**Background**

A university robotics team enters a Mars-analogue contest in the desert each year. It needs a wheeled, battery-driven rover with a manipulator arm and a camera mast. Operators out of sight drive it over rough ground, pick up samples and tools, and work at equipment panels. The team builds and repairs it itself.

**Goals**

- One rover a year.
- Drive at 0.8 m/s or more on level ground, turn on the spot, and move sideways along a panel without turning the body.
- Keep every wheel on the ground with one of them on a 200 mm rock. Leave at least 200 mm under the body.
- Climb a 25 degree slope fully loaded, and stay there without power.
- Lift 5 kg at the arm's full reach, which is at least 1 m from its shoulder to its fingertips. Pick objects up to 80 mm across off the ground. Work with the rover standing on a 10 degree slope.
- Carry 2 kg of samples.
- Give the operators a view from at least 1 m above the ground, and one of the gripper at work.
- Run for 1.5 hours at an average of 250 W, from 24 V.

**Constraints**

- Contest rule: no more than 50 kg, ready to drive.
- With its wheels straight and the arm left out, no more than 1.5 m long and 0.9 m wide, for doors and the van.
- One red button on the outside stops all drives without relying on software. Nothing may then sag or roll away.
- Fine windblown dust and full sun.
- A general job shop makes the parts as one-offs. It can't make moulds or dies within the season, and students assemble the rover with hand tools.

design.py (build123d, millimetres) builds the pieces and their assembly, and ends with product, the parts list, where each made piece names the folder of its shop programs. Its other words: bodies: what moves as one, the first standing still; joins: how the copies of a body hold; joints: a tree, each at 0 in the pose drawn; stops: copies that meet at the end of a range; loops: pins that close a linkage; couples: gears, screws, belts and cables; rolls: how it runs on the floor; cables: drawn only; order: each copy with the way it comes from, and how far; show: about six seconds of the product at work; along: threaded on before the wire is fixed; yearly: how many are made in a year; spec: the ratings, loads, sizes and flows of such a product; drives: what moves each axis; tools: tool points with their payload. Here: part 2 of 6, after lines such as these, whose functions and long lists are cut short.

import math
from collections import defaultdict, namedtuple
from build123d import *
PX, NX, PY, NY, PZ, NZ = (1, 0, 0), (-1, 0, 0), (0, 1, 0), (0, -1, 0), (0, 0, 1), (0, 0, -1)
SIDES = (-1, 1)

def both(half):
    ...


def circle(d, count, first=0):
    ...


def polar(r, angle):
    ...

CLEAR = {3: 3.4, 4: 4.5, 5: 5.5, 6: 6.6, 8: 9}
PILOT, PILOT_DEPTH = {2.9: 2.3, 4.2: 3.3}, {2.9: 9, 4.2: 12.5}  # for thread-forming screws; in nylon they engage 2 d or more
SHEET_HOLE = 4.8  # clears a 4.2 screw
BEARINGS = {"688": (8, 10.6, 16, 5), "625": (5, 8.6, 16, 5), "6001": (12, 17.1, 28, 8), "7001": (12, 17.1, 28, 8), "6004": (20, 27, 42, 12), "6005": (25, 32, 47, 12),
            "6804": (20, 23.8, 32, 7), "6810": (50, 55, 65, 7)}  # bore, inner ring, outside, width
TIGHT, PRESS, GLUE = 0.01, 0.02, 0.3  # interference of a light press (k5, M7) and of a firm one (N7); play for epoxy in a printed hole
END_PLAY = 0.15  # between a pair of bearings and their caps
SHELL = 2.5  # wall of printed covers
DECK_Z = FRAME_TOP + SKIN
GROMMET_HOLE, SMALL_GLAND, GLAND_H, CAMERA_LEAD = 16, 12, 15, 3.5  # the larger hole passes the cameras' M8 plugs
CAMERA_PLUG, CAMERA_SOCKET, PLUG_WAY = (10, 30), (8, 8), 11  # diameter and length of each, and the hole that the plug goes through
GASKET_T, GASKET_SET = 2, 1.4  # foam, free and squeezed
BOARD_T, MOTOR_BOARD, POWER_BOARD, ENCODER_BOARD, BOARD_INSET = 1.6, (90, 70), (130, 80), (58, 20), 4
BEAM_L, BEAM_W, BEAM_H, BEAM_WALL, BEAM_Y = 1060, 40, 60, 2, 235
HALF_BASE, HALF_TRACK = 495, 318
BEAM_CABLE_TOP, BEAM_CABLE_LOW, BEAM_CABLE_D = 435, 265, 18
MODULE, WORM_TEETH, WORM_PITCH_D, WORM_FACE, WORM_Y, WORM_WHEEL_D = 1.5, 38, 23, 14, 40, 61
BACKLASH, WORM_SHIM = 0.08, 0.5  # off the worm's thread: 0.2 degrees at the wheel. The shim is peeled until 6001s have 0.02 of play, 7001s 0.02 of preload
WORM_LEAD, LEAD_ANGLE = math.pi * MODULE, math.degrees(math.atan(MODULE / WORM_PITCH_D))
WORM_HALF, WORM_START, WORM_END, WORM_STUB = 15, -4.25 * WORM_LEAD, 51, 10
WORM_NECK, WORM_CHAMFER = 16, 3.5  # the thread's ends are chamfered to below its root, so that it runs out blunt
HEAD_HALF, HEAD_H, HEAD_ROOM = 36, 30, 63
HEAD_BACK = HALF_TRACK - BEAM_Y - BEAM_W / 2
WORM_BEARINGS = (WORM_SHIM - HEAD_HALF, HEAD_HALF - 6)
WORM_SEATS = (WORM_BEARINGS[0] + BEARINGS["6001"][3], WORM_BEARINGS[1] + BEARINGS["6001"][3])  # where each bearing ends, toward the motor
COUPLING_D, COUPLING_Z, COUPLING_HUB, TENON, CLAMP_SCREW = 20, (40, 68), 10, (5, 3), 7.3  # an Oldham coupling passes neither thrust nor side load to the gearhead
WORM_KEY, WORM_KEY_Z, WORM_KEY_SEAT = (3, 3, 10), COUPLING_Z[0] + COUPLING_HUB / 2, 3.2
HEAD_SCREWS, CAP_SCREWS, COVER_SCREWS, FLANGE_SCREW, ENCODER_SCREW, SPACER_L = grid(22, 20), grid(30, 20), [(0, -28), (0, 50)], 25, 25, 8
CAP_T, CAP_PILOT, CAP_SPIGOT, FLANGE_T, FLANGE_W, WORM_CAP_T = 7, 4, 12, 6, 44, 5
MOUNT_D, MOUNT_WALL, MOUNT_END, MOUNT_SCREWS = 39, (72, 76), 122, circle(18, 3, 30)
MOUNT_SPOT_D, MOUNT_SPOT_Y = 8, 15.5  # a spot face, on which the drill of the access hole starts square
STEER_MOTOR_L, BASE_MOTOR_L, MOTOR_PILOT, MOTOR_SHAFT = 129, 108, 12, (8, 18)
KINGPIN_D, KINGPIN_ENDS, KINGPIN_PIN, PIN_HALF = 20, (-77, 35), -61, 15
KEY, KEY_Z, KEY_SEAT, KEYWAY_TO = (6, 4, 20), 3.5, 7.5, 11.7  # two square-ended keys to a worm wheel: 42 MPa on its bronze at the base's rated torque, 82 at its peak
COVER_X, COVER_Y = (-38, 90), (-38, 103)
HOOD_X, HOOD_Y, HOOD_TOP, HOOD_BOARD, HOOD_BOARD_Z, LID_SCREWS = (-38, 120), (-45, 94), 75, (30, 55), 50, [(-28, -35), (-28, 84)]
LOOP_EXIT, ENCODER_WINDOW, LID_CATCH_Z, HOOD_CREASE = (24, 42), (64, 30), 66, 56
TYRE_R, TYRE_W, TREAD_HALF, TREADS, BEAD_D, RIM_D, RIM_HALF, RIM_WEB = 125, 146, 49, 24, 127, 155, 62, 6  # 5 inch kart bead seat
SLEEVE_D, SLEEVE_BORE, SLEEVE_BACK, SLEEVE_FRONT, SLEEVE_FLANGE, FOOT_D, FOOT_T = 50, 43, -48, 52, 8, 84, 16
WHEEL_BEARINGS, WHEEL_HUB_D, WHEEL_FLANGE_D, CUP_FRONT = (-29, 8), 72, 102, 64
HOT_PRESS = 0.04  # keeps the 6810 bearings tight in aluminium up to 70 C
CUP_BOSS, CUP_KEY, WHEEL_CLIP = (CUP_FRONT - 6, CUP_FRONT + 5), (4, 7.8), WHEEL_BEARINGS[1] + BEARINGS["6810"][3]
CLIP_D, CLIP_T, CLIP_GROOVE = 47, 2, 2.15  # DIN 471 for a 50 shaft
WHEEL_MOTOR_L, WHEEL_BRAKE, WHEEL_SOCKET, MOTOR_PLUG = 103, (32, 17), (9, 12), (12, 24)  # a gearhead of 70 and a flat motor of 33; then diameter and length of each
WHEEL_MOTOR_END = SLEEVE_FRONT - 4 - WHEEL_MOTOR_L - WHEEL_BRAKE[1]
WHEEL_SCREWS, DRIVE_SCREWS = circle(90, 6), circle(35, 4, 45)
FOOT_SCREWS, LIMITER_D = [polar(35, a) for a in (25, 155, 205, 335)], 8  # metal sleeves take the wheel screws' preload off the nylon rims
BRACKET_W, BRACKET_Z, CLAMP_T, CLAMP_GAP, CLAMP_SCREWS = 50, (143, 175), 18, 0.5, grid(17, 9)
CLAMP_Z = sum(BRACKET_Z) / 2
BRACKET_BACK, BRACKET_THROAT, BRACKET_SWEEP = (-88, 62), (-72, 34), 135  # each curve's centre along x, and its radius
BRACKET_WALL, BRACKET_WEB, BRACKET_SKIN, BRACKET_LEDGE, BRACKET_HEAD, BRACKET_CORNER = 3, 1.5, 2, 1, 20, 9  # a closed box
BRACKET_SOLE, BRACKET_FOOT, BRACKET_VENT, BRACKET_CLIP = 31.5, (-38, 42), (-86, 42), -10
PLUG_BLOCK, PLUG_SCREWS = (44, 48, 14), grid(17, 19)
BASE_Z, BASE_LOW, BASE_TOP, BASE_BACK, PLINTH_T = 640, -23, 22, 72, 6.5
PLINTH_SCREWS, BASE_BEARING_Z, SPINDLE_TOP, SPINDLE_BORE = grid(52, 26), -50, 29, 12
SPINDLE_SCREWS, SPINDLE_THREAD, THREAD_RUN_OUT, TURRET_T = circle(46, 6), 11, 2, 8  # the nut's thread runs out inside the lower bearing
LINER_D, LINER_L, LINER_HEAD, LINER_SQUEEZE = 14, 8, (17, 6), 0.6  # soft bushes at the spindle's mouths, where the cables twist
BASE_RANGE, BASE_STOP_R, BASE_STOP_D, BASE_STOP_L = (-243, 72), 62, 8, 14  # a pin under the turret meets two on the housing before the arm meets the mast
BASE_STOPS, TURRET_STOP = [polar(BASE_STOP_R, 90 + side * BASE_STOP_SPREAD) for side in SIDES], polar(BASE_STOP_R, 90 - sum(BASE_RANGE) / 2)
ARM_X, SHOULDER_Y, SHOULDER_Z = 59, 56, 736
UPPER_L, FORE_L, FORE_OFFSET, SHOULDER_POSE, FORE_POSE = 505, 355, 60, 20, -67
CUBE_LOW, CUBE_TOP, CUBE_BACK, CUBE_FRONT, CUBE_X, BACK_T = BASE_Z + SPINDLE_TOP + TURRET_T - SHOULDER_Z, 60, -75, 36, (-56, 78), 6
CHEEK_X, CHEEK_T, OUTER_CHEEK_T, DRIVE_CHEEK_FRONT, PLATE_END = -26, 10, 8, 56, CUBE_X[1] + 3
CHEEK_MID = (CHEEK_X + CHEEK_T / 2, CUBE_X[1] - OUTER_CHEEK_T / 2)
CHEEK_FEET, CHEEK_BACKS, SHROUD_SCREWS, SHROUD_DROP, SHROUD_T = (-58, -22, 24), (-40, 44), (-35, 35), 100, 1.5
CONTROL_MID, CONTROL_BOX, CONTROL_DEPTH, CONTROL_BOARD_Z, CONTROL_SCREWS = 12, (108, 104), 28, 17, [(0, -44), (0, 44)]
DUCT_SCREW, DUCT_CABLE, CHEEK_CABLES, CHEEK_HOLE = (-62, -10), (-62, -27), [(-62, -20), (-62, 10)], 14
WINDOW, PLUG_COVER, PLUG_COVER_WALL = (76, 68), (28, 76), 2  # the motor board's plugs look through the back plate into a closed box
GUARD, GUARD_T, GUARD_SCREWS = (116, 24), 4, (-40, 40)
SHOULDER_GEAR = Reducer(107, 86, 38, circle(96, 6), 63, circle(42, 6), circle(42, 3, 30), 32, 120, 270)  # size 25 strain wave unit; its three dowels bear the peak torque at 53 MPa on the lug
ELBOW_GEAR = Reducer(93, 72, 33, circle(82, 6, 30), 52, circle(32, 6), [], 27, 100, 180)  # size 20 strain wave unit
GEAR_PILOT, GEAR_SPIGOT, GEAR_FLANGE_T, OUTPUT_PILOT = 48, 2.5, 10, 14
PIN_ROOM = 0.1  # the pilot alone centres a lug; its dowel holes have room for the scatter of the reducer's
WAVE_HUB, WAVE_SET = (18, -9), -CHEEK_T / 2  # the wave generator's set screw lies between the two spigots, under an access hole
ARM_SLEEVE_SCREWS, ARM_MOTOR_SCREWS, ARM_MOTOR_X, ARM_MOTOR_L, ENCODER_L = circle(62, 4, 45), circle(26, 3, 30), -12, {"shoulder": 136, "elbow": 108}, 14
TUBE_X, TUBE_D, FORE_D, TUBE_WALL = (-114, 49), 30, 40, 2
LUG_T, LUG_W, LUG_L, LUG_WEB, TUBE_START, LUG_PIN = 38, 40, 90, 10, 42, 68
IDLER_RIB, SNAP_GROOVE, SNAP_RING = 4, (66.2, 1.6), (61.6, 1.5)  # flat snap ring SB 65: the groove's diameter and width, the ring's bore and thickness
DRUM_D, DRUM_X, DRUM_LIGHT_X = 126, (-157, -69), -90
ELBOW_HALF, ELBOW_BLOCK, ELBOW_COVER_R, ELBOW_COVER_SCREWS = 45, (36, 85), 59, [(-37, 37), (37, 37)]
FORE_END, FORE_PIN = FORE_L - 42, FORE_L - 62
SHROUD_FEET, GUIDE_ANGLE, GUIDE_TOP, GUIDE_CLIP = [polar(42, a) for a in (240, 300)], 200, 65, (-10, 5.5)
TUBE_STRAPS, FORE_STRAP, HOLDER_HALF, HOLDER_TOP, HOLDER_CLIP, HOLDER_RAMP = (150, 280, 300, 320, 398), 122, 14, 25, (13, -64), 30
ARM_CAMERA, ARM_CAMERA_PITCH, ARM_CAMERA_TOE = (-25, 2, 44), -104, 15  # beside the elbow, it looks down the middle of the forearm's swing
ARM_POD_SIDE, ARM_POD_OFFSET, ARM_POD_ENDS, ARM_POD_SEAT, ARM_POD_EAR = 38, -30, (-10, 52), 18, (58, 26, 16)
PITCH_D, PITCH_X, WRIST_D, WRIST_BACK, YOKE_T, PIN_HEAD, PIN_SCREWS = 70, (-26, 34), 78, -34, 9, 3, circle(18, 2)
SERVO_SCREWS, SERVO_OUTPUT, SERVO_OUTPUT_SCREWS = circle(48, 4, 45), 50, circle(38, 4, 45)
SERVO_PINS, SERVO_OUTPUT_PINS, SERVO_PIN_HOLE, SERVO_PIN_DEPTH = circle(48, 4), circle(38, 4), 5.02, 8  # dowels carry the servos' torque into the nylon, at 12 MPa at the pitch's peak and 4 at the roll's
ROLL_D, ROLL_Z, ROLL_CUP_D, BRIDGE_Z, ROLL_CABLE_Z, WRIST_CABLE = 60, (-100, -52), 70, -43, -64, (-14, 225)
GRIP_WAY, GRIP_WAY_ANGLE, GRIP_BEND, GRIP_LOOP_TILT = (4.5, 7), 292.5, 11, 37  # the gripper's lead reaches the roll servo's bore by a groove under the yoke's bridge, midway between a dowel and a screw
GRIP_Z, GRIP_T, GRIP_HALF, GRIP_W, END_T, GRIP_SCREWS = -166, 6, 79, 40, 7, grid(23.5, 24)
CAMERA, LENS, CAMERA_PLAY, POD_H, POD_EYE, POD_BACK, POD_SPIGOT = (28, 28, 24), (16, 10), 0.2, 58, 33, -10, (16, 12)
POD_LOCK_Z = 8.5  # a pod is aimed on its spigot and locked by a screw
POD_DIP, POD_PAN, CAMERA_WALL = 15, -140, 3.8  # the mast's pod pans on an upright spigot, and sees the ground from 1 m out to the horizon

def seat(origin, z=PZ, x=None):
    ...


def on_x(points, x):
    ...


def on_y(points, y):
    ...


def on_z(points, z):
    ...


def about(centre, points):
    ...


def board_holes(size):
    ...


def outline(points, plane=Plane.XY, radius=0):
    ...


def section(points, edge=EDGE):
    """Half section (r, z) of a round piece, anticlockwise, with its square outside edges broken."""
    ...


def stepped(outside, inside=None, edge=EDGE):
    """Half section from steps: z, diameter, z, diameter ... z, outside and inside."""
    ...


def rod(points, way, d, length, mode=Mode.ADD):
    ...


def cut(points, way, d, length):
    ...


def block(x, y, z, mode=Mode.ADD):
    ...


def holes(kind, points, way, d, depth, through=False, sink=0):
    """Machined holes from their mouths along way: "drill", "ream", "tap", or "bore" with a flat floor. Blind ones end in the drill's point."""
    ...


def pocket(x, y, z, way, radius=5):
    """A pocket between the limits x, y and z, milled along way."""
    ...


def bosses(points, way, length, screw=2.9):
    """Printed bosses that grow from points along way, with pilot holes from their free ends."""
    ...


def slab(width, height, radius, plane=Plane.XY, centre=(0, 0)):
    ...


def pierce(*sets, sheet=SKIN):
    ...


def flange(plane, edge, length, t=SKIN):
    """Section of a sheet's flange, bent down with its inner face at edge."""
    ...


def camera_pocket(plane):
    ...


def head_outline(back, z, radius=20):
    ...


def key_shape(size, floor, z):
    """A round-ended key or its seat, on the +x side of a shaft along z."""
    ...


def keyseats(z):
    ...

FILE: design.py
WORM_ROOT_D = WORM_PITCH_D - 2.5 * MODULE
WORM_GAP = WORM_LEAD / 2 - 2.5 * MODULE * math.tan(math.radians(20)) + BACKLASH  # the groove's width at its root


def make_worm():
    """One right-hand start; a crest faces -y at z = 0."""
    depth, start = 2.25 * MODULE + 0.3, WORM_START
    flare = WORM_GAP / 2 + depth * math.tan(math.radians(20))
    groove = outline([(WORM_ROOT_D / 2, start - WORM_GAP / 2), (WORM_ROOT_D / 2 + depth, start - flare), (WORM_ROOT_D / 2 + depth, start + flare), (WORM_ROOT_D / 2, start + WORM_GAP / 2)], Plane.XZ)
    turn = Solid.sweep(groove.face(), Edge.make_helix(WORM_LEAD, WORM_LEAD, WORM_PITCH_D / 2, (0, 0, start)), is_frenet=True)
    journal, neck, tip, stub = (d / 2 for d in (BEARINGS["6001"][0] + TIGHT, WORM_NECK, WORM_PITCH_D + 2 * MODULE, WORM_STUB))
    end = [(neck, -WORM_HALF), (tip - WORM_CHAMFER, -WORM_HALF), (tip, WORM_CHAMFER - WORM_HALF)]
    with BuildPart() as p:
        revolve(section([(0, WORM_BEARINGS[0]), (journal, WORM_BEARINGS[0]), (journal, WORM_SEATS[0]), (neck, WORM_SEATS[0]), *end, *[(r, -z) for r, z in end[::-1]],
                         (neck, WORM_BEARINGS[1]), (journal, WORM_BEARINGS[1]), (journal, WORM_SEATS[1]), (stub, WORM_SEATS[1]), (stub, WORM_END), (0, WORM_END)]), Axis.Z)
        for k in range(8):
            add(turn.moved(Pos(0, 0, k * WORM_LEAD)), mode=Mode.SUBTRACT)
        add(key_shape(WORM_KEY, WORM_KEY_SEAT, WORM_KEY_Z), mode=Mode.SUBTRACT)
    return p.part


def oval_flange(plane):
    with BuildSketch(plane) as sketch:
        Circle(FLANGE_SCREW + 4.5)
        Rectangle(2 * FLANGE_SCREW + 10, FLANGE_W, mode=Mode.INTERSECT)
    return sketch.sketch


def make_worm_cap():
    with BuildPart() as p:
        extrude(oval_flange(Plane.XY), WORM_CAP_T)
        cut([(0, 0, 0)], PZ, 23, WORM_CAP_T)
        holes("drill", [(x, 0, 0) for x in both(FLANGE_SCREW)], PZ, CLEAR[4], WORM_CAP_T, True)
    return p.part


def make_motor_mount():
    """The worm's bearing stands 2 proud of the housing and centres it."""
    face, back, access = HEAD_HALF, HEAD_HALF + FLANGE_T, COUPLING_Z[1] - COUPLING_HUB / 2
    with BuildPart() as p:
        revolve(stepped((face, 2 * FLANGE_SCREW + 9, back, MOUNT_D, MOUNT_END), (face, 28, WORM_SEATS[1], 24.5, MOUNT_WALL[0], MOTOR_PILOT + 0.02, MOUNT_WALL[1], 36.2, MOUNT_END)), Axis.Z)
        block(both(FLANGE_SCREW + 5), both(FLANGE_W / 2), (face, MOUNT_END), Mode.INTERSECT)
        holes("drill", [(x, 0, face) for x in both(FLANGE_SCREW)], PZ, CLEAR[4], FLANGE_T, True)
        holes("drill", on_z(MOUNT_SCREWS, MOUNT_WALL[0]), PZ, CLEAR[3], MOUNT_WALL[1] - MOUNT_WALL[0], True)
        holes("bore", [(CLAMP_SCREW, MOUNT_D / 2, access)], NY, MOUNT_SPOT_D, MOUNT_D / 2 - MOUNT_SPOT_Y)
        holes("drill", [(CLAMP_SCREW, MOUNT_SPOT_Y, access)], NY, CLEAR[4], MOUNT_SPOT_Y - 5, True)  # reaches the coupling's clamp screw; it faces the beam or the deck
    return p.part


def steering_cover(side):
    """A low wedge over the encoder and the beam's cable hole."""
    (x0, x1), (y0, y1), z = COVER_X, COVER_Y, HEAD_H
    with BuildPart() as p:
        extrude(outline([(x0, z), (x1, z), (x1, z + 5), (45, z + 21), (x0, z + 24)], Plane.XZ.offset(-y0)), y1 - y0, dir=PY)
        chamfer([e for f in p.faces().filter_by(Axis.Y) for e in f.edges() if e.center().Z > z + 8 and e.center().X > x0 + 1], 2.5)
        extrude(outline([(x0 + 4, z), (x1 - 8, z), (x1 - 8, z + 5), (44, z + 18.5), (x0 + 4, z + 21.3)], Plane.XZ.offset(-y0 - 4)), y1 - y0 - 8, dir=PY, mode=Mode.SUBTRACT)
        block((HEAD_HALF - 2, x1 - 1), (y0 + 1, HEAD_BACK + 2), (z, z + 2))
        block((x0 + 1, HEAD_HALF), (y0 + 1, -4), (z, z + 2))
        extrude(slab(*ENCODER_WINDOW, 4, Plane.XY.offset(z)), 2, mode=Mode.SUBTRACT)
        rod(on_z(COVER_SCREWS, z), PZ, 13, 21)
        cut(on_z(COVER_SCREWS, z), PZ, CLEAR[4], 5)
        cut(on_z(COVER_SCREWS, z + 5), PZ, 8, 20)
        cut([(x0, *LOOP_EXIT)], PX, SMALL_GLAND, 4)
        cut([(x0 + BEAM_WALL, *LOOP_EXIT)], PX, SMALL_GLAND + 4, 2)
        if side < 0:
            mirror(about=Plane.YZ, mode=Mode.REPLACE)
    return p.part


def make_left_cover():
    return steering_cover(1)


def make_right_cover():
    return steering_cover(-1)


def steering_hood(side):
    """The tall rear cover; it houses that corner's motor board."""
    (x0, x1), (y0, y1), z = HOOD_X, HOOD_Y, HEAD_H
    with BuildPart() as p:
        extrude(outline([(x0, z), (82, z), (x1, HOOD_TOP - 14), (x1, HOOD_TOP), (x0, HOOD_TOP)], Plane.XZ.offset(-y0)), y1 - y0, dir=PY)
        extrude(outline([(x0, z - 15), (62, z - 15), (82, z), (x0, z)], Plane.XZ.offset(-y0)), 4, dir=PY)
        extrude(outline([(x0 + 2, z + 2), (81, z + 2), (x1 - 2, HOOD_TOP - 13), (x1 - 2, HOOD_TOP), (x0 + 2, HOOD_TOP)], Plane.XZ.offset(-y0 - 2)), y1 - y0 - 4, dir=PY, mode=Mode.SUBTRACT)
        extrude(slab(*ENCODER_WINDOW, 4, Plane.XY.offset(z)), 2, mode=Mode.SUBTRACT)
        bosses(on_z(about(HOOD_BOARD, board_holes(MOTOR_BOARD)), z), PZ, HOOD_BOARD_Z - z)
        bosses(on_z(LID_SCREWS, z), PZ, HOOD_TOP - z, 4.2)
        rod(on_z(COVER_SCREWS, z), PZ, 13, 5)
        cut(on_z(COVER_SCREWS, z), PZ, CLEAR[4], 5)
        cut([(HALF_BASE - BEAM_CABLE_TOP, HALF_TRACK - BEAM_Y, z)], PZ, BEAM_CABLE_D, 2)
        cut([(x0, *LOOP_EXIT)], PX, SMALL_GLAND, 2)
        cut([(x1, sum(HOOD_Y) / 2, LID_CATCH_Z)], NX, CLEAR[3], 2)
        extrude(outline([(y0, HOOD_CREASE - 8), (y0 - 2, HOOD_CREASE), (y0, HOOD_CREASE + 2)], Plane.YZ.offset(x0)), 104 - x0, dir=PX)
        if side < 0:
            mirror(about=Plane.YZ, mode=Mode.REPLACE)
    return p.part


def make_right_hood():
    return steering_hood(1)


def make_left_hood():
    return steering_hood(-1)


def make_hood_lid():
    """About the hood's middle plane, on its rim at z = 0."""
    (x0, x1), half = HOOD_X, (HOOD_Y[1] - HOOD_Y[0]) / 2
    points = [(x, y - sum(HOOD_Y) / 2) for x, y in LID_SCREWS]
    with BuildPart() as p:
        extrude(outline([(x0 - 2.5, -4), (x1 + 2.5, -4), (x1 + 8, 14), (x1 - 16, 29), (x0 + 4, 29), (x0 - 2.5, 20)], Plane.XZ), half + 2.5, both=True)
        chamfer([e for f in p.faces().filter_by(Axis.Y) for e in f.edges() if e.center().Z > 15], 3)
        block((x0 - 0.3, x1 + 0.3), both(half + 0.3), (-4, 0), Mode.SUBTRACT)
        block((x0 + 2, x1 - 2), both(half - 2), (0, 2), Mode.SUBTRACT)
        extrude(outline([(x0, 2), (x1 + 1.5, 2), (x1 + 5, 13), (x1 - 17, 26.5), (x0 + 5.5, 26.5), (x0, 19)], Plane.XZ), half - 0.5, both=True, mode=Mode.SUBTRACT)
        rod(on_z(points, 0), PZ, 13, 27)
        cut(on_z(points, 0), PZ, SHEET_HOLE, 2)
        cut(on_z(points, 2), PZ, 9, 30)
        block((x1 - 13, x1 - 2), both(5), (LID_CATCH_Z - HOOD_TOP - 3.5, 20))
        block((x1 - 2, x1 + 2), both(5), (0, 17))
        cut([(x1 - 2, 0, LID_CATCH_Z - HOOD_TOP)], NX, PILOT[2.9], PILOT_DEPTH[2.9])
    return p.part


# ---------------------------------------------------------------- Wheels

BACK_CENTRE, THROAT_CENTRE = (BRACKET_BACK[0], BRACKET_Z[1] - BRACKET_BACK[1]), (BRACKET_THROAT[0], BRACKET_Z[0] - BRACKET_THROAT[1])
FOOT_BACK = SLEEVE_BACK - FOOT_T


def on_slant(centre, radius, x=None, z=None):
    """A point of the straight line in which a curve of the bracket goes on, at 45 degrees."""
    total = sum(centre) + sum(polar(radius, 90 + BRACKET_SWEEP))
    return (total - z, z) if x is None else (x, total - x)


def bracket_outline():
    """The side of the curved arm about the wheel's centre, x outward and z up."""
    (low, top), (toe, instep) = BRACKET_Z, BRACKET_FOOT
    crotch = on_slant(THROAT_CENTRE, BRACKET_THROAT[1], z=instep)
    with BuildSketch(Plane.XZ) as sketch:
        with BuildLine():
            back = CenterArc(BACK_CENTRE, BRACKET_BACK[1], 90, BRACKET_SWEEP)
            throat = CenterArc(THROAT_CENTRE, BRACKET_THROAT[1], 90, BRACKET_SWEEP)
            Polyline(back @ 1, on_slant(BACK_CENTRE, BRACKET_BACK[1], z=BRACKET_SOLE), (FOOT_BACK, BRACKET_SOLE), (FOOT_BACK, toe), (SLEEVE_BACK, toe), (SLEEVE_BACK, instep),
                     crotch, throat @ 1)
            Polyline(throat @ 0, (-CLAMP_GAP, low), (-CLAMP_GAP, top), back @ 0)
        make_face()
        fillet([sketch.vertices().sort_by_distance((*corner, 0))[0] for corner in ((FOOT_BACK, BRACKET_SOLE), crotch)], BRACKET_CORNER + 1)
    return sketch.sketch


def bracket_hollow(grow=0):
    """The inside of the box, seen from the side."""
    (low, top), inset, heel = BRACKET_Z, BRACKET_WALL - grow, FOOT_BACK - 4 + grow
    outer, inner, sole, head = BRACKET_BACK[1] - inset, BRACKET_THROAT[1] + inset, BRACKET_SOLE + inset, grow - BRACKET_HEAD
    corners = [on_slant(BACK_CENTRE, outer, z=sole), (heel, sole), on_slant(THROAT_CENTRE, inner, x=heel), (head, low + inset), (head, top - inset)]
    with BuildSketch(Plane.XZ) as sketch:
        with BuildLine():
            back = CenterArc(BACK_CENTRE, outer, 90, BRACKET_SWEEP)
            throat = CenterArc(THROAT_CENTRE, inner, 90, BRACKET_SWEEP)
            Polyline(back @ 1, *corners[:3], throat @ 1)
            Polyline(throat @ 0, *corners[3:], back @ 0)
        make_face()
        fillet([sketch.vertices().sort_by_distance((*corner, 0))[0] for corner in corners], BRACKET_CORNER + grow)
    return sketch.sketch


def make_wheel_bracket():
    """Milled from both sides; the two side plates close it. Seat, foot and threads are cut once it is welded."""
    half, face = BRACKET_W / 2, -CLAMP_GAP
    with BuildPart() as p:
        extrude(bracket_outline(), half, both=True)
        for s in SIDES:
            extrude(bracket_hollow().moved(Pos(0, s * half, 0)), half - BRACKET_WEB / 2, dir=(0, -s, 0), mode=Mode.SUBTRACT)
            extrude(bracket_hollow(BRACKET_LEDGE).moved(Pos(0, s * half, 0)), BRACKET_SKIN, dir=(0, -s, 0), mode=Mode.SUBTRACT)
        cut([(0, 0, BRACKET_Z[0])], PZ, KINGPIN_D, BRACKET_Z[1] - BRACKET_Z[0])
        holes("drill", [(0.5 - KINGPIN_D / 2, 0, CLAMP_Z)], NX, 5.1, PIN_HALF - KINGPIN_D / 2 + 0.8)
        holes("tap", on_x(about((0, CLAMP_Z), CLAMP_SCREWS), face), NX, 5, 13)
        holes("bore", [(SLEEVE_BACK, 0, 0)], NX, SLEEVE_BORE, FOOT_T / 2, sink=SLEEVE_BORE + 1)
        holes("bore", [(SLEEVE_BACK - FOOT_T / 2, 0, 0)], NX, WHEEL_BRAKE[0] + 1, FOOT_T / 2, True)
        holes("tap", [(SLEEVE_BACK, y, -x) for x, y in FOOT_SCREWS], NX, 5, 10)
        holes("tap", [(FOOT_BACK, y, -x) for x, y in PLUG_SCREWS], PX, 3, 8)
        for s in SIDES:
            holes("tap", [(BRACKET_CLIP, s * half, CLAMP_Z)], (0, -s, 0), 4, 8)
    return p.part


def make_bracket_side():
    """Drawn flat. Its hole vents the box while it is welded, and drains it."""
    with BuildPart() as p:
        extrude(bracket_hollow(BRACKET_LEDGE - 0.2).rotate(Axis.X, -90), BRACKET_SKIN, dir=PZ)
        pierce(([BRACKET_VENT], 3), sheet=BRACKET_SKIN)
    return p.part


def make_kingpin_clamp():
    with BuildPart() as p:
        extrude(slab(BRACKET_W, CLAMP_T, 2, Plane.XZ, (0, CLAMP_T / 2 + CLAMP_GAP)), (BRACKET_Z[1] - BRACKET_Z[0]) / 2, both=True)
        cut([(0, -20, 0)], PY, KINGPIN_D, 40)
        holes("drill", on_z(CLAMP_SCREWS, CLAMP_T + CLAMP_GAP), NZ, CLEAR[5], CLAMP_T, True)
        holes("drill", [(0, 0, KINGPIN_D / 2 - 0.5)], PZ, 5.1, PIN_HALF - KINGPIN_D / 2 + 0.8)  # blind, so that the cross pin is captive
    return p.part


def make_plug_block():
    """Covers the motor's brake, and guards its socket."""
    top = PLUG_BLOCK[2]
    with BuildPart() as p:
        extrude(slab(*PLUG_BLOCK[:2], 3), top)
        holes("bore", [(0, 0, 0)], PZ, WHEEL_BRAKE[0] + 1, FOOT_BACK - WHEEL_MOTOR_END + 1, sink=WHEEL_BRAKE[0] + 2)
        holes("drill", [(0, 0, top)], NZ, MOTOR_PLUG[0] + 1, 5, True, MOTOR_PLUG[0] + 2)
        holes("drill", on_z(PLUG_SCREWS, top), NZ, CLEAR[3], top, True)
    return p.part


def clip_groove(z):
    revolve(stepped((z, SLEEVE_D + 1, z + CLIP_GROOVE), (z, CLIP_D, z + CLIP_GROOVE), 0), Axis.Z, mode=Mode.SUBTRACT)


def make_motor_sleeve():
    with BuildPart() as p:
        revolve(stepped((SLEEVE_BACK, FOOT_D, SLEEVE_BACK + SLEEVE_FLANGE, 55, WHEEL_BEARINGS[0], SLEEVE_D, WHEEL_CLIP + 7, CLIP_D, SLEEVE_FRONT), (SLEEVE_BACK, SLEEVE_BORE, SLEEVE_FRONT - 4, 22.05, SLEEVE_FRONT)), Axis.Z)
        clip_groove(WHEEL_CLIP)
        holes("drill", on_z(FOOT_SCREWS, SLEEVE_BACK + SLEEVE_FLANGE), NZ, CLEAR[5], SLEEVE_FLANGE, True, 11.2)
        holes("drill", on_z(DRIVE_SCREWS, SLEEVE_FRONT), NZ, CLEAR[4], 4, True)
    return p.part


def make_wheel_hub():
    back, front = WHEEL_BEARINGS[0] - 9, WHEEL_BEARINGS[1] + 11
    with BuildPart() as p:
        revolve(stepped((back, WHEEL_HUB_D, -RIM_WEB - 8, WHEEL_FLANGE_D, -RIM_WEB, WHEEL_HUB_D, front), (back, 65 - HOT_PRESS, WHEEL_BEARINGS[0] + 7, 61, WHEEL_BEARINGS[1], 65 - HOT_PRESS, front)), Axis.Z)
        holes("tap", on_z(WHEEL_SCREWS, -RIM_WEB), NZ, 5, 8, True)
    return p.part


def make_drive_cup():
    """Takes the gearbox's torque to the wheel screws."""
    with BuildPart() as p:
        revolve(stepped((RIM_WEB, WHEEL_FLANGE_D, RIM_WEB + 5, 76, CUP_BOSS[0] + 3, 24, CUP_BOSS[1]), (RIM_WEB, WHEEL_HUB_D + 0.1, CUP_BOSS[0], 12.02, CUP_BOSS[1])), Axis.Z)
        block((0, CUP_KEY[1]), both(CUP_KEY[0] / 2), CUP_BOSS, Mode.SUBTRACT)
        holes("drill", on_z(WHEEL_SCREWS, RIM_WEB), PZ, CLEAR[5], 5, True)
    return p.part


def make_hub_cap():
    z = CUP_FRONT
    with BuildPart() as p:
        revolve(section([(2.25, z + 5), (12.5, z + 5), (12.5, z), (45, z - 1 + 0.5), (45, z - 6), (47, z - 6), (47, z + 1.5), (16, z + 3), (14, z + 7.5), (2.25, z + 7.5)], 0), Axis.Z)
        for x, y in circle(58, 6):
            cut([(x, y, z - 1)], PZ, 7, 5)
    return p.part


def make_rim():
    """One half of the split rim."""
    seat_r, lip = BEAD_D / 2, RIM_HALF + 6
    with BuildPart() as p:
        revolve(section([(WHEEL_HUB_D / 2 + 0.2, 0), (seat_r, 0), (seat_r, RIM_HALF), (RIM_D / 2, RIM_HALF), (RIM_D / 2, lip - 2), (RIM_D / 2 - 2, lip), (seat_r + 3.5, lip),
                         (seat_r - 3, RIM_HALF - 1), (seat_r - 3, RIM_WEB + 4), (seat_r - 7, RIM_WEB), (WHEEL_HUB_D / 2 + 0.2, RIM_WEB)], 0), Axis.Z)
        cut(on_z(WHEEL_SCREWS, 0), PZ, LIMITER_D + GLUE, RIM_WEB)
    return p.part


def tyre_section(inset):
    bead, side, crown = BEAD_D / 2, TYRE_W / 2 - inset, TYRE_R - inset
    with BuildSketch(Plane.XZ) as sketch:
        with BuildLine():
            tread = Line((crown, -TREAD_HALF), (crown, TREAD_HALF))
            for s in SIDES:
                shoulder = TangentArc(tread @ (s > 0), (TYRE_R - TYRE_W / 2 + TREAD_HALF, s * side), tangent=(0, s))
                wall = TangentArc(shoulder @ 1, (RIM_D / 2 + 1, s * (RIM_HALF - inset)), tangent=(-1, 0))
                Line(wall @ 1, (bead, s * (RIM_HALF - inset)))
            Line((bead, inset - RIM_HALF), (bead, RIM_HALF - inset))
        make_face()
    return sketch.sketch


def make_tyre():
    zigzag = [(15 * (-1) ** k, z) for k, z in enumerate(range(-72, 73, 24))]
    with BuildPart() as groove:
        extrude(outline([(y - 3.5, z) for y, z in zigzag] + [(y + 3.5, z) for y, z in zigzag[::-1]], Plane.YZ.offset(104)), 24, dir=PX)
        extrude(outline([(100, -73), (110, -73), (120.5, -53), (120.5, 53), (110, 73), (100, 73)], Plane.XZ), 20, both=True, mode=Mode.SUBTRACT)
    with BuildPart() as p:
        revolve(tyre_section(0) - tyre_section(7), Axis.Z)
        add([groove.part.rotate(Axis.Z, 360 * (k + 0.5) / TREADS) for k in range(TREADS)], mode=Mode.SUBTRACT)
    return p.part


# ---------------------------------------------------------------- Arm base

PLINTH_Z = DECK_Z - BASE_Z


def make_plinth():
    low = BASE_BEARING_Z - 2
    with BuildPart() as p:
        revolve(stepped((low, 56, PLINTH_Z, 136, PLINTH_Z + PLINTH_T, 86, BASE_LOW, HEAD_ROOM - 0.05, BASE_LOW + 3), (low, 42, BASE_BEARING_Z + 12 + END_PLAY, 36, BASE_BEARING_Z + 16, 52, BASE_LOW + 3)), Axis.Z)
        holes("drill", on_z(PLINTH_SCREWS, PLINTH_Z), PZ, CLEAR[6], PLINTH_T, True)
        holes("drill", on_z(CAP_SCREWS, PLINTH_Z), PZ, CLEAR[5], BASE_LOW - PLINTH_Z, True)
    return p.part


def make_base_housing():
    with BuildPart() as p:
        extrude(head_outline(BASE_BACK, BASE_LOW), BASE_TOP - BASE_LOW)
        holes("bore", [(0, 0, BASE_LOW)], PZ, HEAD_ROOM, 8 - BASE_LOW, sink=HEAD_ROOM + 1)
        holes("bore", [(0, 0, 8)], PZ, 40, 2, True)
        holes("bore", [(0, 0, BASE_TOP)], NZ, 47, 12, sink=48)
        holes("bore", [(HEAD_HALF, WORM_Y, 0)], NX, 28, 2 * HEAD_HALF, True, 29)
        holes("tap", on_z(CAP_SCREWS, BASE_LOW), PZ, 5, 14)
        holes("ream", on_z(BASE_STOPS, BASE_TOP), NZ, BASE_STOP_D - PRESS, TURRET_T)
        for s in SIDES:
            pocket(sorted((2 * s, 21 * s)), (BASE_BACK - 13, BASE_BACK), (BASE_LOW + 5, 8), NY)
            holes("tap", [(s * HEAD_HALF, WORM_Y + y, 0) for y in both(FLANGE_SCREW)], (-s, 0, 0), 4, 10)
    return p.part


SPINDLE_END = BASE_BEARING_Z + THREAD_RUN_OUT - SPINDLE_THREAD


def make_spindle():
    """Hollow, for the arm's cables; M20 x 1 at its foot."""
    with BuildPart() as p:
        revolve(stepped((SPINDLE_END, KINGPIN_D, WORM_FACE / 2, 25 + TIGHT, BASE_TOP, 31, BASE_TOP + 1, 60, SPINDLE_TOP, 20, SPINDLE_TOP + 3),
                        (SPINDLE_END, LINER_D, SPINDLE_END + LINER_L, SPINDLE_BORE, SPINDLE_TOP + 3 - LINER_L, LINER_D, SPINDLE_TOP + 3)), Axis.Z)
        keyseats(-KEY_Z)
        holes("tap", on_z(SPINDLE_SCREWS, SPINDLE_TOP), NZ, 5, SPINDLE_TOP - BASE_TOP - 1, True)
    return p.part


def make_spindle_sleeve():
    with BuildPart() as p:
        revolve(stepped((BASE_BEARING_Z + 12, 26, -14), (BASE_BEARING_Z + 12, KINGPIN_D + 0.1, -14)), Axis.Z)
    return p.part


# ---------------------------------------------------------------- Shoulder and elbow

BASE_AXIS = (-ARM_X, -SHOULDER_Y)
CHEEK_FOOT_SCREWS = [(x, y) for x in CHEEK_MID for y in CHEEK_FEET]
CHEEK_BACK_SCREWS = [(x, z) for x in CHEEK_MID for z in CHEEK_BACKS]
CHEEK_FACE = CHEEK_X + CHEEK_T


def make_turret_plate():
    with BuildPart() as p:
        with BuildSketch():
            add(outline([(-ARM_X, -SHOULDER_Y - 30), (CUBE_X[0] + 12, -SHOULDER_Y - 30), (CUBE_X[0] + 24, CUBE_BACK - BACK_T), (PLATE_END, CUBE_BACK - BACK_T),
                         (PLATE_END, CUBE_FRONT), (CHEEK_X - 4, CUBE_FRONT), (-ARM_X, 30 - SHOULDER_Y)]))
            with Locations(BASE_AXIS):
                Circle(30)
            with Locations(Vector(BASE_AXIS) + Vector(TURRET_STOP) / 2):
                SlotCenterToCenter(BASE_STOP_R, 22, rotation=90 - sum(BASE_RANGE) / 2)
            add(slab(56, 76, 10, centre=(27, -20)), mode=Mode.SUBTRACT)
        extrude(amount=TURRET_T)
        holes("ream", [(*BASE_AXIS, TURRET_T)], NZ, 20.05, TURRET_T, True)
        holes("ream", on_z(about(BASE_AXIS, [TURRET_STOP]), TURRET_T), NZ, BASE_STOP_D - PRESS, TURRET_T, True)
        holes("drill", on_z(about(BASE_AXIS, SPINDLE_SCREWS), TURRET_T), NZ, CLEAR[5], TURRET_T, True, 11.2)
        holes("drill", on_z(CHEEK_FOOT_SCREWS, 0), PZ, CLEAR[5], TURRET_T, True)
    return p.part


def cheek_edges(x):
    holes("tap", [(x, y, CUBE_LOW) for y in CHEEK_FEET], PZ, 5, 10)
    holes("tap", [(x, CUBE_BACK, z) for z in CHEEK_BACKS], PY, 5, 12)


def access_way(gear):
    """From the axis toward the wave generator's set screw."""
    y, z = polar(1, gear.set_angle)
    return Vector(0, round(y), -round(z))

def gear_seat(gear, edge, blind=()):
    """The bore and screws that take a reducer on one face and the motor's sleeve on the other; the access hole comes in from the edge."""
    holes("drill", [tuple(access_way(gear) * edge + (CHEEK_X - WAVE_SET, 0, 0))], tuple(-access_way(gear)), CLEAR[4], edge - GEAR_PILOT / 2 + 0.5, True)
    holes("bore", [(CHEEK_X, 0, 0)], PX, GEAR_PILOT, CHEEK_T, True, GEAR_PILOT + 1)
    holes("tap", on_x([point for point in gear.screws if point not in blind], CHEEK_X), PX, 5, CHEEK_T, True)
    if blind:
        holes("tap", on_x(blind, CHEEK_X), PX, 5, 11.5)
    holes("tap", on_x(ARM_SLEEVE_SCREWS, CHEEK_X), PX, 4, CHEEK_T, True)


def make_drive_cheek():
    front = DRIVE_CHEEK_FRONT
    with BuildPart() as p:
        extrude(outline([(CUBE_BACK, CUBE_LOW), (front - 18, CUBE_LOW), (front, CUBE_LOW + 18), (front, CUBE_TOP - 8), (front - 8, CUBE_TOP), (CUBE_BACK, CUBE_TOP)], Plane.YZ.offset(CHEEK_X)), CHEEK_T, dir=PX)
        gear_seat(SHOULDER_GEAR, CUBE_TOP)
        holes("drill", on_x(CHEEK_CABLES, CHEEK_X), PX, CHEEK_HOLE, CHEEK_T, True)
        cheek_edges(CHEEK_MID[0])
        holes("tap", [(CHEEK_MID[0], y, CUBE_TOP) for y in SHROUD_SCREWS], NZ, 4, 8)
    return p.part


def make_outer_cheek():
    with BuildPart() as p:
        block((CUBE_X[1] - OUTER_CHEEK_T, CUBE_X[1]), (CUBE_BACK, CUBE_FRONT), (CUBE_LOW, CUBE_TOP))
        holes("bore", [(CUBE_X[1], 0, 0)], NX, SLEEVE_D + 0.05, OUTER_CHEEK_T, True, SLEEVE_D + 1)
        holes("tap", [(CUBE_X[1], *DUCT_SCREW)], NX, 4, OUTER_CHEEK_T, True)
        holes("drill", [(CUBE_X[1], *DUCT_CABLE)], NX, CHEEK_HOLE, OUTER_CHEEK_T, True)
        holes("tap", [(CHEEK_MID[1], CUBE_FRONT, z) for z in GUARD_SCREWS], NY, 3, 8)
        cheek_edges(CHEEK_MID[1])
    return p.part


def make_back_plate():
    """Drawn flat: x along the shoulder, y its height."""
    with BuildPart() as p:
        extrude(slab(PLATE_END - CUBE_X[0], CUBE_TOP - CUBE_LOW, 2, centre=((CUBE_X[0] + PLATE_END) / 2, (CUBE_TOP + CUBE_LOW) / 2)), BACK_T)
        extrude(slab(*WINDOW, 8, centre=(CONTROL_MID + 12, 0)), BACK_T, mode=Mode.SUBTRACT)
        holes("drill", on_z(CHEEK_BACK_SCREWS[:2], BACK_T), NZ, CLEAR[5], BACK_T, True, 11.2)
        holes("drill", on_z(CHEEK_BACK_SCREWS[2:], BACK_T), NZ, CLEAR[5], BACK_T, True)
        holes("drill", on_z(about((CONTROL_MID, 0), CONTROL_SCREWS), BACK_T), NZ, SHEET_HOLE, BACK_T, True)
    return p.part


PLUG_COVER_X = (CHEEK_FACE + GLUE, CUBE_X[1] - OUTER_CHEEK_T - GLUE)


def make_plug_cover():
    """Bonded all round to the back plate, between the cheeks; its slope clears the second tube's lug."""
    (depth, height), (x0, x1), wall = PLUG_COVER, PLUG_COVER_X, PLUG_COVER_WALL

    def side(x, inset):
        front, half = CUBE_BACK + depth - inset, height / 2 - inset
        return outline([(CUBE_BACK, -half), (front, -half), (front, 18 - inset / 3), (CUBE_BACK + 11 - inset / 2, half), (CUBE_BACK, half)], Plane.YZ.offset(x))

    with BuildPart() as p:
        extrude(side(x0, 0), x1 - x0, dir=PX)
        extrude(side(x0 + wall, wall), x1 - x0 - 2 * wall, dir=PX, mode=Mode.SUBTRACT)
        cut(on_x(CHEEK_CABLES, x0), PX, CHEEK_HOLE, wall)
        cut([(x1, *DUCT_CABLE)], NX, CHEEK_HOLE, wall)
    return p.part


def make_cheek_guard():
    """A fender on the outer cheek's front edge."""
    (chord, rise), x = GUARD, CUBE_X[1] - OUTER_CHEEK_T
    with BuildPart() as p:
        with BuildSketch(Plane.YZ.offset(x)):
            with BuildLine():
                bow = ThreePointArc((CUBE_FRONT + 2, -chord / 2), (CUBE_FRONT + rise, 0), (CUBE_FRONT + 2, chord / 2))
                Polyline(bow @ 1, (CUBE_FRONT, chord / 2), (CUBE_FRONT, -chord / 2), bow @ 0)
            make_face()
        extrude(amount=OUTER_CHEEK_T)
        points = [(CHEEK_MID[1], z) for z in GUARD_SCREWS]
        cut(on_y(points, CUBE_FRONT), PY, CLEAR[3], GUARD_T)
        cut(on_y(points, CUBE_FRONT + GUARD_T), PY, 6, rise)
    return p.part


def make_shoulder_shroud():
    width = TUBE_X[1] - LUG_T / 2 - 3 - CHEEK_X
    with BuildPart() as p:
        block((CHEEK_X, CHEEK_X + width), (CUBE_BACK, DRIVE_CHEEK_FRONT - SHROUD_T + 0.5), (0, SHROUD_T))
        extrude(flange(Plane.YZ.offset(CHEEK_X), DRIVE_CHEEK_FRONT + 0.5, SHROUD_DROP, SHROUD_T), width, dir=PX)
        pierce(([(CHEEK_MID[0], y) for y in SHROUD_SCREWS], CLEAR[4]), sheet=SHROUD_T)
    return p.part


def make_controller_cover():
    """Its two bosses lie on the back plate, at z = 0, and its rim on a gasket; it carries the arm's motor board."""
    (w, h), top = CONTROL_BOX, CONTROL_DEPTH
    with BuildPart() as p:
        loft([slab(w, h, 5), slab(w - 8, h - 16, 5, Plane.XY.offset(top))])
        loft([slab(w - 5, h - 5, 3), slab(w - 12.3, h - 19.6, 3, Plane.XY.offset(top - SHELL))], mode=Mode.SUBTRACT)
        block(both(w), both(h), (0, GASKET_SET), Mode.SUBTRACT)
        extrude(slab(w - 26, h - 34, 3, Plane.XY.offset(top)), -0.8, mode=Mode.SUBTRACT)
        bosses(on_z(board_holes(MOTOR_BOARD), top - 1.2), NZ, top - 1.2 - CONTROL_BOARD_Z)
        bosses(on_z(CONTROL_SCREWS, 14), NZ, 14, 4.2)
    return p.part


def make_controller_gasket():
    w, h = CONTROL_BOX
    with BuildPart() as p:
        extrude(slab(w + 2, h + 2, 6) - slab(w - 9, h - 9, 3), GASKET_T)
        cut(on_z(CONTROL_SCREWS, 0), PZ, 11.5, GASKET_T)
    return p.part


def make_cable_duct():
    x, back = CUBE_X[1], CUBE_BACK - BACK_T
    with BuildPart() as p:
        block((x - 10, x + 22), (back - 26, back + 30), (CUBE_LOW, 4))
        fillet(p.edges().filter_by(lambda e: e.center().X > x - 9 or e.center().Y < back), 10)
        block((x - 11, x), (back, back + 31), (CUBE_LOW, 4), Mode.SUBTRACT)
        block((x, PLATE_END + 0.3), (back, CUBE_BACK + 0.3), (CUBE_LOW, 4), Mode.SUBTRACT)
        block((x - 11, x + 1), (back - 6, back), (CHEEK_BACKS[0] - 5, CHEEK_BACKS[0] + 5), Mode.SUBTRACT)
        block((x, x + 16), (back + 6, back + 31), (DUCT_CABLE[1] - 15, DUCT_CABLE[1] + 9), Mode.SUBTRACT)
        cut([(x, *DUCT_SCREW)], PX, CLEAR[4], 4)
        cut([(x + 4, *DUCT_SCREW)], PX, 8, 20)
    return p.part


IDLER_X, IDLER_CLIP = (TUBE_X[1] + side for side in both(BEARINGS["6810"][3] / 2))  # the faces of the sleeve's bearing


def make_arm_sleeve():
    """Holds a pitch motor, and carries the second tube's bearing."""
    end = CUBE_X[1]
    with BuildPart() as p:
        revolve(stepped((CHEEK_FACE - GEAR_SPIGOT, GEAR_PILOT - 0.04, CHEEK_FACE, 70, CHEEK_FACE + 6, 54.5, IDLER_X, SLEEVE_D, end), (CHEEK_FACE - GEAR_SPIGOT, 36, CHEEK_FACE, 16.05, ARM_MOTOR_X, SLEEVE_BORE, end)), Axis.Z)
        clip_groove(IDLER_CLIP)
        holes("drill", on_z(ARM_SLEEVE_SCREWS, CHEEK_FACE), PZ, CLEAR[4], 6, True)
        holes("drill", on_z(ARM_MOTOR_SCREWS, CHEEK_FACE), PZ, CLEAR[3], ARM_MOTOR_X - CHEEK_FACE, True)
    return p.part


def lug_outline(radius, z):
    with BuildSketch(Plane.XY.offset(z)) as sketch:
        Circle(radius)
        Rectangle(LUG_L, LUG_W, align=(Align.MIN, Align.CENTER))
        fillet([v for v in sketch.vertices() if abs(abs(v.Y) - LUG_W / 2) < 0.01 and v.X < LUG_L - 1], 11)
        chamfer(sketch.vertices().group_by(Axis.X)[-1], 2)
    return sketch.sketch


def tube_socket(z):
    holes("bore", [(LUG_L, 0, z)], NX, TUBE_D + GLUE, LUG_L - TUBE_START, sink=TUBE_D + GLUE + 1)
    holes("ream", [(LUG_PIN, LUG_W / 2, z)], NY, 5 - PRESS, LUG_W, True)


def lug_height(gear):
    return CHEEK_X - gear.height - TUBE_X[0] + LUG_T / 2


def drive_lug(gear):
    """Joins a reducer's output, at z = 0, to the first tube."""
    top = lug_height(gear)
    with BuildPart() as p:
        Cylinder(gear.hub_r, top - LUG_T, align=(Align.CENTER, Align.CENTER, Align.MIN))
        extrude(lug_outline(gear.hub_r, top - LUG_T), LUG_T)
        holes("bore", [(0, 0, top)], NZ, 2 * gear.hub_r - 9, top - LUG_WEB, sink=2 * gear.hub_r - 8)
        holes("ream", [(0, 0, 0)], PZ, OUTPUT_PILOT + 0.02, LUG_WEB, True)
        holes("drill", on_z(gear.output_screws, 0), PZ, CLEAR[6], LUG_WEB, True)
        if gear.output_pins:
            holes("ream", on_z(gear.output_pins, 0), PZ, 6 + PIN_ROOM, LUG_WEB, True)
        tube_socket(top - LUG_T / 2)
    return p.part


def make_shoulder_lug():
    return drive_lug(SHOULDER_GEAR)


def make_elbow_lug():
    return drive_lug(ELBOW_GEAR)


IDLER_SEAT = [LUG_T / 2 + side for side in both(BEARINGS["6810"][3] / 2)]


def make_idler_lug():
    """Its bearing lies between a shoulder and a snap ring."""
    with BuildPart() as p:
        extrude(lug_outline(38, 0), LUG_T)
        holes("bore", [(0, 0, 0)], PZ, 65 - HOT_PRESS, IDLER_SEAT[1], sink=66)
        holes("bore", [(0, 0, IDLER_SEAT[1])], PZ, 61, IDLER_RIB, True)
        holes("bore", [(0, 0, LUG_T)], NZ, 68, LUG_T - IDLER_SEAT[1] - IDLER_RIB)
        cut([(0, 0, IDLER_SEAT[0])], NZ, *SNAP_GROOVE)
        tube_socket(LUG_T / 2)
    return p.part


def tube(d, wall, start, end, pins):
    with BuildPart() as p:
        revolve(stepped((start, d, end), (start, d - 2 * wall, end), 0), Axis.Z)
        holes("drill", [(d / 2, 0, z) for z in pins], NX, 5.2, d, True)
    return p.part


def make_upper_tube():
    return tube(TUBE_D, TUBE_WALL, TUBE_START, UPPER_L - TUBE_START, (LUG_PIN, UPPER_L - LUG_PIN))


def make_forearm_tube():
    return tube(FORE_D, TUBE_WALL, -ELBOW_HALF, FORE_END, (0, FORE_PIN))


def make_shoulder_drum():
    """Covers the shoulder's lug; z runs outward from the drive cheek."""
    end, rim = (CHEEK_X - x for x in DRUM_X)
    r, web = DRUM_D / 2, SHOULDER_GEAR.height + LUG_WEB
    with BuildPart() as p:
        revolve(section([(r - 2, rim), (r, rim), (r, end - 5), (r - 5, end), (5, end), (5, web + 6), (2.75, web + 6), (2.75, web), (9, web), (9, end - 2), (r - 6, end - 2), (r - 2, end - 6)], 0), Axis.Z)
        block((r / 2, r), both(LUG_W / 2 + 0.3), (rim, SHOULDER_GEAR.height + lug_height(SHOULDER_GEAR) + 0.5), Mode.SUBTRACT)
        for x, y in circle(DRUM_D, 6, 30):
            cut([(x, y, end - 22)], (-x, -y, 0), 8, 3)
    return p.part


def make_elbow_housing():
    low, top = ELBOW_BLOCK
    with BuildPart() as p:
        with BuildSketch(Plane.YZ.offset(CHEEK_X)):
            Circle(ELBOW_GEAR.flange / 2 + 0.5)
            with Locations((0, top / 2)):
                Rectangle(2 * ELBOW_HALF + 4, top)
        extrude(amount=CHEEK_T)
        block((CHEEK_FACE, -CHEEK_X), both(ELBOW_HALF + 2), (low + 0.5, top))
        chamfer(p.edges().filter_by(Axis.X).group_by(Axis.Z)[-1], 2)
        gear_seat(ELBOW_GEAR, ELBOW_HALF + 2, [(y, z) for y, z in ELBOW_GEAR.screws if z > low])
        holes("tap", on_x(ELBOW_COVER_SCREWS, CHEEK_X), PX, 4, 6.5)
        holes("tap", on_x(SHROUD_FEET, CHEEK_X), PX, 4, CHEEK_T, True)
        holes("bore", [(0, ELBOW_HALF + 2, FORE_OFFSET)], NY, FORE_D + GLUE, 2 * ELBOW_HALF + 4, True, FORE_D + GLUE + 1)
        holes("ream", [(CHEEK_X, 0, FORE_OFFSET)], PX, 5 - PRESS, -2 * CHEEK_X, True)
    return p.part


def make_elbow_cover():
    """Over the elbow's reducer; z runs outward from the housing."""
    r, top, points = ELBOW_COVER_R, ELBOW_GEAR.height + 3, [(y, -z) for y, z in ELBOW_COVER_SCREWS]
    with BuildPart() as p:
        revolve(section([(r - 2, 0), (r, 0), (r, top - 6), (r - 6, top), (ELBOW_GEAR.hub_r + 1, top), (ELBOW_GEAR.hub_r + 1, top - 2), (r - 7, top - 2), (r - 2, top - 7)], 0), Axis.Z)
        rod(on_z(points, 0), PZ, 11, top - 3)
        cut(on_z(points, 0), PZ, CLEAR[4], 5)
        cut(on_z(points, 5), PZ, 8, top)
    return p.part


def make_elbow_shroud():
    low, end = ELBOW_BLOCK[0], -CHEEK_X
    with BuildPart() as p:
        for r, depth, mode in ((50, end, Mode.ADD), (47.5, end - 2, Mode.SUBTRACT)):
            with BuildSketch(Plane.YZ.offset(CHEEK_FACE)):
                Circle(r)
                Rectangle(2 * r, low, align=(Align.CENTER, Align.MIN))
            extrude(amount=depth - CHEEK_FACE, mode=mode)
        block((CHEEK_FACE, end), both(50), (low, 51), Mode.SUBTRACT)
        cut([(0, 0, 0)], PX, 57, end)
        rod(on_x(SHROUD_FEET, CHEEK_FACE), PX, 12, end - CHEEK_FACE)
        cut(on_x(SHROUD_FEET, CHEEK_FACE), PX, CLEAR[4], 4)
        cut(on_x(SHROUD_FEET, CHEEK_FACE + 4), PX, 8, 40)
    return p.part


def make_cable_guide():
    """Sits on the elbow's shroud, along its z, and carries the clip that ends the elbow's cable loop."""
    with BuildPart() as p:
        extrude(slab(40, 30, 9, Plane.XY.offset(GUIDE_TOP)), -19)
        fillet(p.faces().sort_by(Axis.Z)[-1].edges(), 5)
        cut([(-20, 0, 0)], PX, 100.2, 40)
        cut([(*GUIDE_CLIP, GUIDE_TOP)], NZ, PILOT[4.2], PILOT_DEPTH[4.2])
    return p.part


POD_SEAT = Pos(*ARM_CAMERA) * Rot(ARM_CAMERA_PITCH, 0, 0) * Rot(0, 0, -ARM_CAMERA_TOE) * seat((0, 0, 0), NX, NZ)
RAMP = Pos(0, -LUG_PIN - HOLDER_HALF, HOLDER_TOP) * Rot(HOLDER_RAMP, 0, 0)
RAMP_CLIP = RAMP * Pos(HOLDER_CLIP[0], (HOLDER_CLIP[1] + LUG_PIN + HOLDER_HALF) / polar(1, HOLDER_RAMP)[0], 0) * Rot(0, 0, 180)


def make_camera_holder():
    """Slides over the elbow's lug and shares its pin; about the elbow, in the first tube's plane. Its ramp sends the cables into their loop."""
    (_, y, z), (back, front), side = ARM_CAMERA, (s - LUG_PIN for s in both(HOLDER_HALF)), LUG_T / 2 + 4.5
    crest = HOLDER_TOP + 2 * HOLDER_HALF * math.tan(math.radians(HOLDER_RAMP))
    face, axis = POD_SEAT.position, Plane(POD_SEAT).z_dir
    with BuildPart() as p:
        extrude(slab(2 * side, 2 * HOLDER_TOP, 5, Plane.XZ.offset(LUG_PIN)), HOLDER_HALF, both=True)
        extrude(outline([(back, 21), (-30, 21), (y + 2, z - 12), (y + 2, z + 10), (y - 10, z + 10)], Plane.YZ.offset(-side)), 10.5, dir=PX)
        extrude(outline([(back, 21), (front, 21), (front, crest), (back, HOLDER_TOP)], Plane.YZ.offset(-6)), 27, dir=PX)
        rod([(10.5 - side, y, z)], NX, ARM_POD_EAR[1], 17)
        cut([face], axis, 64, 20)
        rod([face], axis, *POD_SPIGOT)
        block(both(LUG_T / 2 + 0.2), (-LUG_L, front), both(LUG_W / 2 + 0.2), Mode.SUBTRACT)
        cut([(0, -LUG_PIN, -HOLDER_TOP)], PZ, 5 + GLUE, HOLDER_TOP + crest)
        cut([RAMP_CLIP.position], -Plane(RAMP).z_dir, PILOT[4.2], PILOT_DEPTH[4.2])
    return p.part


CAMERA_SCREW = (0, -CAMERA[1] / 2 - CAMERA_WALL, CAMERA[2] / 2)
POD_VIEW = Pos(0, 0, POD_EYE) * Rot(-POD_DIP, 0, 0) * seat((0, POD_BACK, 0), PY, PX)
ARM_POD_VIEW = seat((ARM_POD_OFFSET, ARM_POD_SEAT, ARM_POD_SIDE / 2), NY, NX)


def camera_seat(view):
    """A camera slides in with its plug on, and one screw draws it to the pocket's wall."""
    with BuildPart() as room:
        extrude(camera_pocket(Plane((0, CAMERA_PLAY, 0))), 2 * CAMERA[2])
        rod([(0, 0, 0)], NZ, PLUG_WAY, CAMERA_PLUG[1] + 10)
        rod([CAMERA_SCREW], PY, CLEAR[4], CAMERA_WALL)
        rod([CAMERA_SCREW], NY, 8, 15)
    add(room.part.moved(view), mode=Mode.SUBTRACT)


def spigot_seat(reach):
    cut([(0, 0, 0)], PZ, POD_SPIGOT[0] + 0.3, POD_SPIGOT[1] + 1)
    cut([(0, 0, POD_LOCK_Z)], PX, PILOT[4.2], reach)


def make_mast_pod():
    with BuildPart() as p:
        extrude(slab(42, 40, 12), POD_H)
        fillet(p.faces().sort_by(Axis.Z)[-1].edges(), 11)
        chamfer(p.faces().sort_by(Axis.Z)[0].edges(), 4)
        camera_seat(POD_VIEW)
        spigot_seat(21)
    return p.part


def make_arm_pod():
    """It tilts on the holder's spigot, which stands in its ear; the camera looks along -y."""
    (front, back), (length, width, height), side = ARM_POD_ENDS, ARM_POD_EAR, ARM_POD_SIDE
    with BuildPart() as p:
        extrude(slab(side, side, 12, Plane.XZ.offset(-front), (ARM_POD_OFFSET, side / 2)), back - front, dir=PY)
        fillet(p.faces().sort_by(Axis.Y)[-1].edges(), 11)
        extrude(slab(length, width - 6, 8, centre=(-10, 0)), height)
        rod([(0, 0, 0)], PZ, width, height)
        camera_seat(ARM_POD_VIEW)
        spigot_seat(length / 2)
    return p.part


# ---------------------------------------------------------------- Wrist and gripper

def make_wrist_housing():
    """On the forearm's end, with the tube along -y."""
    with BuildPart() as p:
        rod([(WRIST_BACK, 0, 0)], PX, WRIST_D, 30 - WRIST_BACK)
        fillet(p.edges().filter_by(GeomType.CIRCLE).sort_by(Axis.X)[0], 4)
        rod([(0, -82, 0)], PY, 52, 60)
        chamfer(p.faces().sort_by(Axis.Y)[0].edges(), 2)
        cut([(PITCH_X[0], 0, 0)], PX, PITCH_D + 0.4, 60)
        cut([(0, -82, 0)], PY, FORE_D + GLUE, 82 - FORE_L + FORE_END)
        cut([(-26, FORE_PIN - FORE_L, 0)], PX, 5 + GLUE, 52)
        cut([(WRIST_BACK, 0, 0)], PX, 16 + GLUE, 5)  # the bearing is bonded in line with the servo
        cut([(WRIST_BACK, 0, 0)], PX, 12, 8)
        cut(on_x(SERVO_SCREWS, WRIST_BACK), PX, CLEAR[4], 8)
        cut(on_x(SERVO_SCREWS, WRIST_BACK), PX, 8, 4.5)
        cut(on_x(SERVO_PINS, WRIST_BACK), PX, 5 + GLUE, 8)
        cut([(WRIST_CABLE[0], *polar(33, WRIST_CABLE[1]))], (0, *polar(1, WRIST_CABLE[1])), 12, 8)
    return p.part


YOKE_X = (WRIST_BACK - 1 - YOKE_T, PITCH_X[1] + YOKE_T)


def make_wrist_yoke():
    top, low = BRIDGE_Z, ROLL_Z[1]
    with BuildPart() as p:
        with BuildSketch(Plane.YZ.offset(YOKE_X[0])):
            with BuildLine():
                crown = CenterArc((0, 0), 32, 0, 180)
                Polyline(crown @ 1, (-33, low), (33, low), crown @ 0)
            make_face()
        extrude(amount=YOKE_X[1] - YOKE_X[0])
        chamfer([e for f in p.faces().filter_by(Axis.X) for e in f.edges()], 2.5)
        block((YOKE_X[0] + YOKE_T, PITCH_X[1]), both(40), (top, 40), Mode.SUBTRACT)
        revolve(stepped((ROLL_Z[0] + 3, ROLL_CUP_D, low + 4), None, 1), Axis.Z)
        cut([(0, 0, low)], NZ, ROLL_D + 0.4, 60)
        cut(on_z(SERVO_SCREWS, top), NZ, CLEAR[4], YOKE_T)
        cut(on_z(SERVO_SCREWS, top), NZ, 8, 5)
        cut(on_z(SERVO_PINS, top), NZ, 5 + GLUE, YOKE_T)
        cut([(YOKE_X[0], 0, 0)], PX, 8.3, YOKE_X[1] - YOKE_X[0])
        for x, way in zip(YOKE_X, (PX, NX)):
            cut(on_x(PIN_SCREWS, x), way, PILOT[2.9], YOKE_T)
        cut(on_x(SERVO_OUTPUT_SCREWS, YOKE_X[1]), NX, CLEAR[4], YOKE_T)
        cut(on_x(SERVO_OUTPUT_SCREWS, YOKE_X[1]), NX, 8, 4)
        cut(on_x(SERVO_OUTPUT_PINS, YOKE_X[1]), NX, 5 + GLUE, YOKE_T)
        cut([(0, -ROLL_CUP_D / 2, ROLL_CABLE_Z)], PY, 11, 7)
        with Locations(Rot(0, 0, GRIP_WAY_ANGLE)):
            block((-GRIP_WAY[0] / 2, ROLL_CUP_D / 2 + 2), both(GRIP_WAY[0] / 2), (low, low + GRIP_WAY[1]), Mode.SUBTRACT)
    return p.part


def make_wrist_pin():
    with BuildPart() as p:
        revolve(stepped((-YOKE_T - 5.5, 8, 0, 26, PIN_HEAD)), Axis.Z)
        holes("drill", on_z(PIN_SCREWS, PIN_HEAD), NZ, CLEAR[3], PIN_HEAD, True)
    return p.part


def grip_level(z, width, length, radius, inset=0):
    return slab(width - 2 * inset, length - 2 * inset, radius - inset, Plane.XY.offset(z))


def make_gripper_housing():
    top = ROLL_Z[0]
    rows = [(top, 68, 70, 32), (-133, 60, 114, 27), (GRIP_Z, 60, 122, 25)]
    with BuildPart() as p:
        loft([grip_level(*row) for row in rows], ruled=True)
        loft([grip_level(top - 5, 67, 76, 31, 3), grip_level(*rows[1], SHELL), grip_level(*rows[2], SHELL)], ruled=True, mode=Mode.SUBTRACT)
        revolve(stepped((top, SERVO_OUTPUT + 5, top + 2), (top, SERVO_OUTPUT + GLUE, top + 2), 0), Axis.Z)  # centres the hand on the servo's output
        rod(on_z(SERVO_OUTPUT_PINS, top), NZ, 11, SERVO_PIN_DEPTH)
        cut(on_z(SERVO_OUTPUT_PINS, top), NZ, 5 + GLUE, SERVO_PIN_DEPTH)
        cut(on_z(SERVO_OUTPUT_SCREWS, top), NZ, CLEAR[4], 5)
        cut([(0, 0, top)], NZ, 10, 5)
        for x, y in GRIP_SCREWS:
            block((x - math.copysign(3.5, x), math.copysign(28.5, x)), (y - 4, y + 4), (GRIP_Z, GRIP_Z + 14))
        cut(on_z(GRIP_SCREWS, GRIP_Z), PZ, PILOT[2.9], 10)
    return p.part
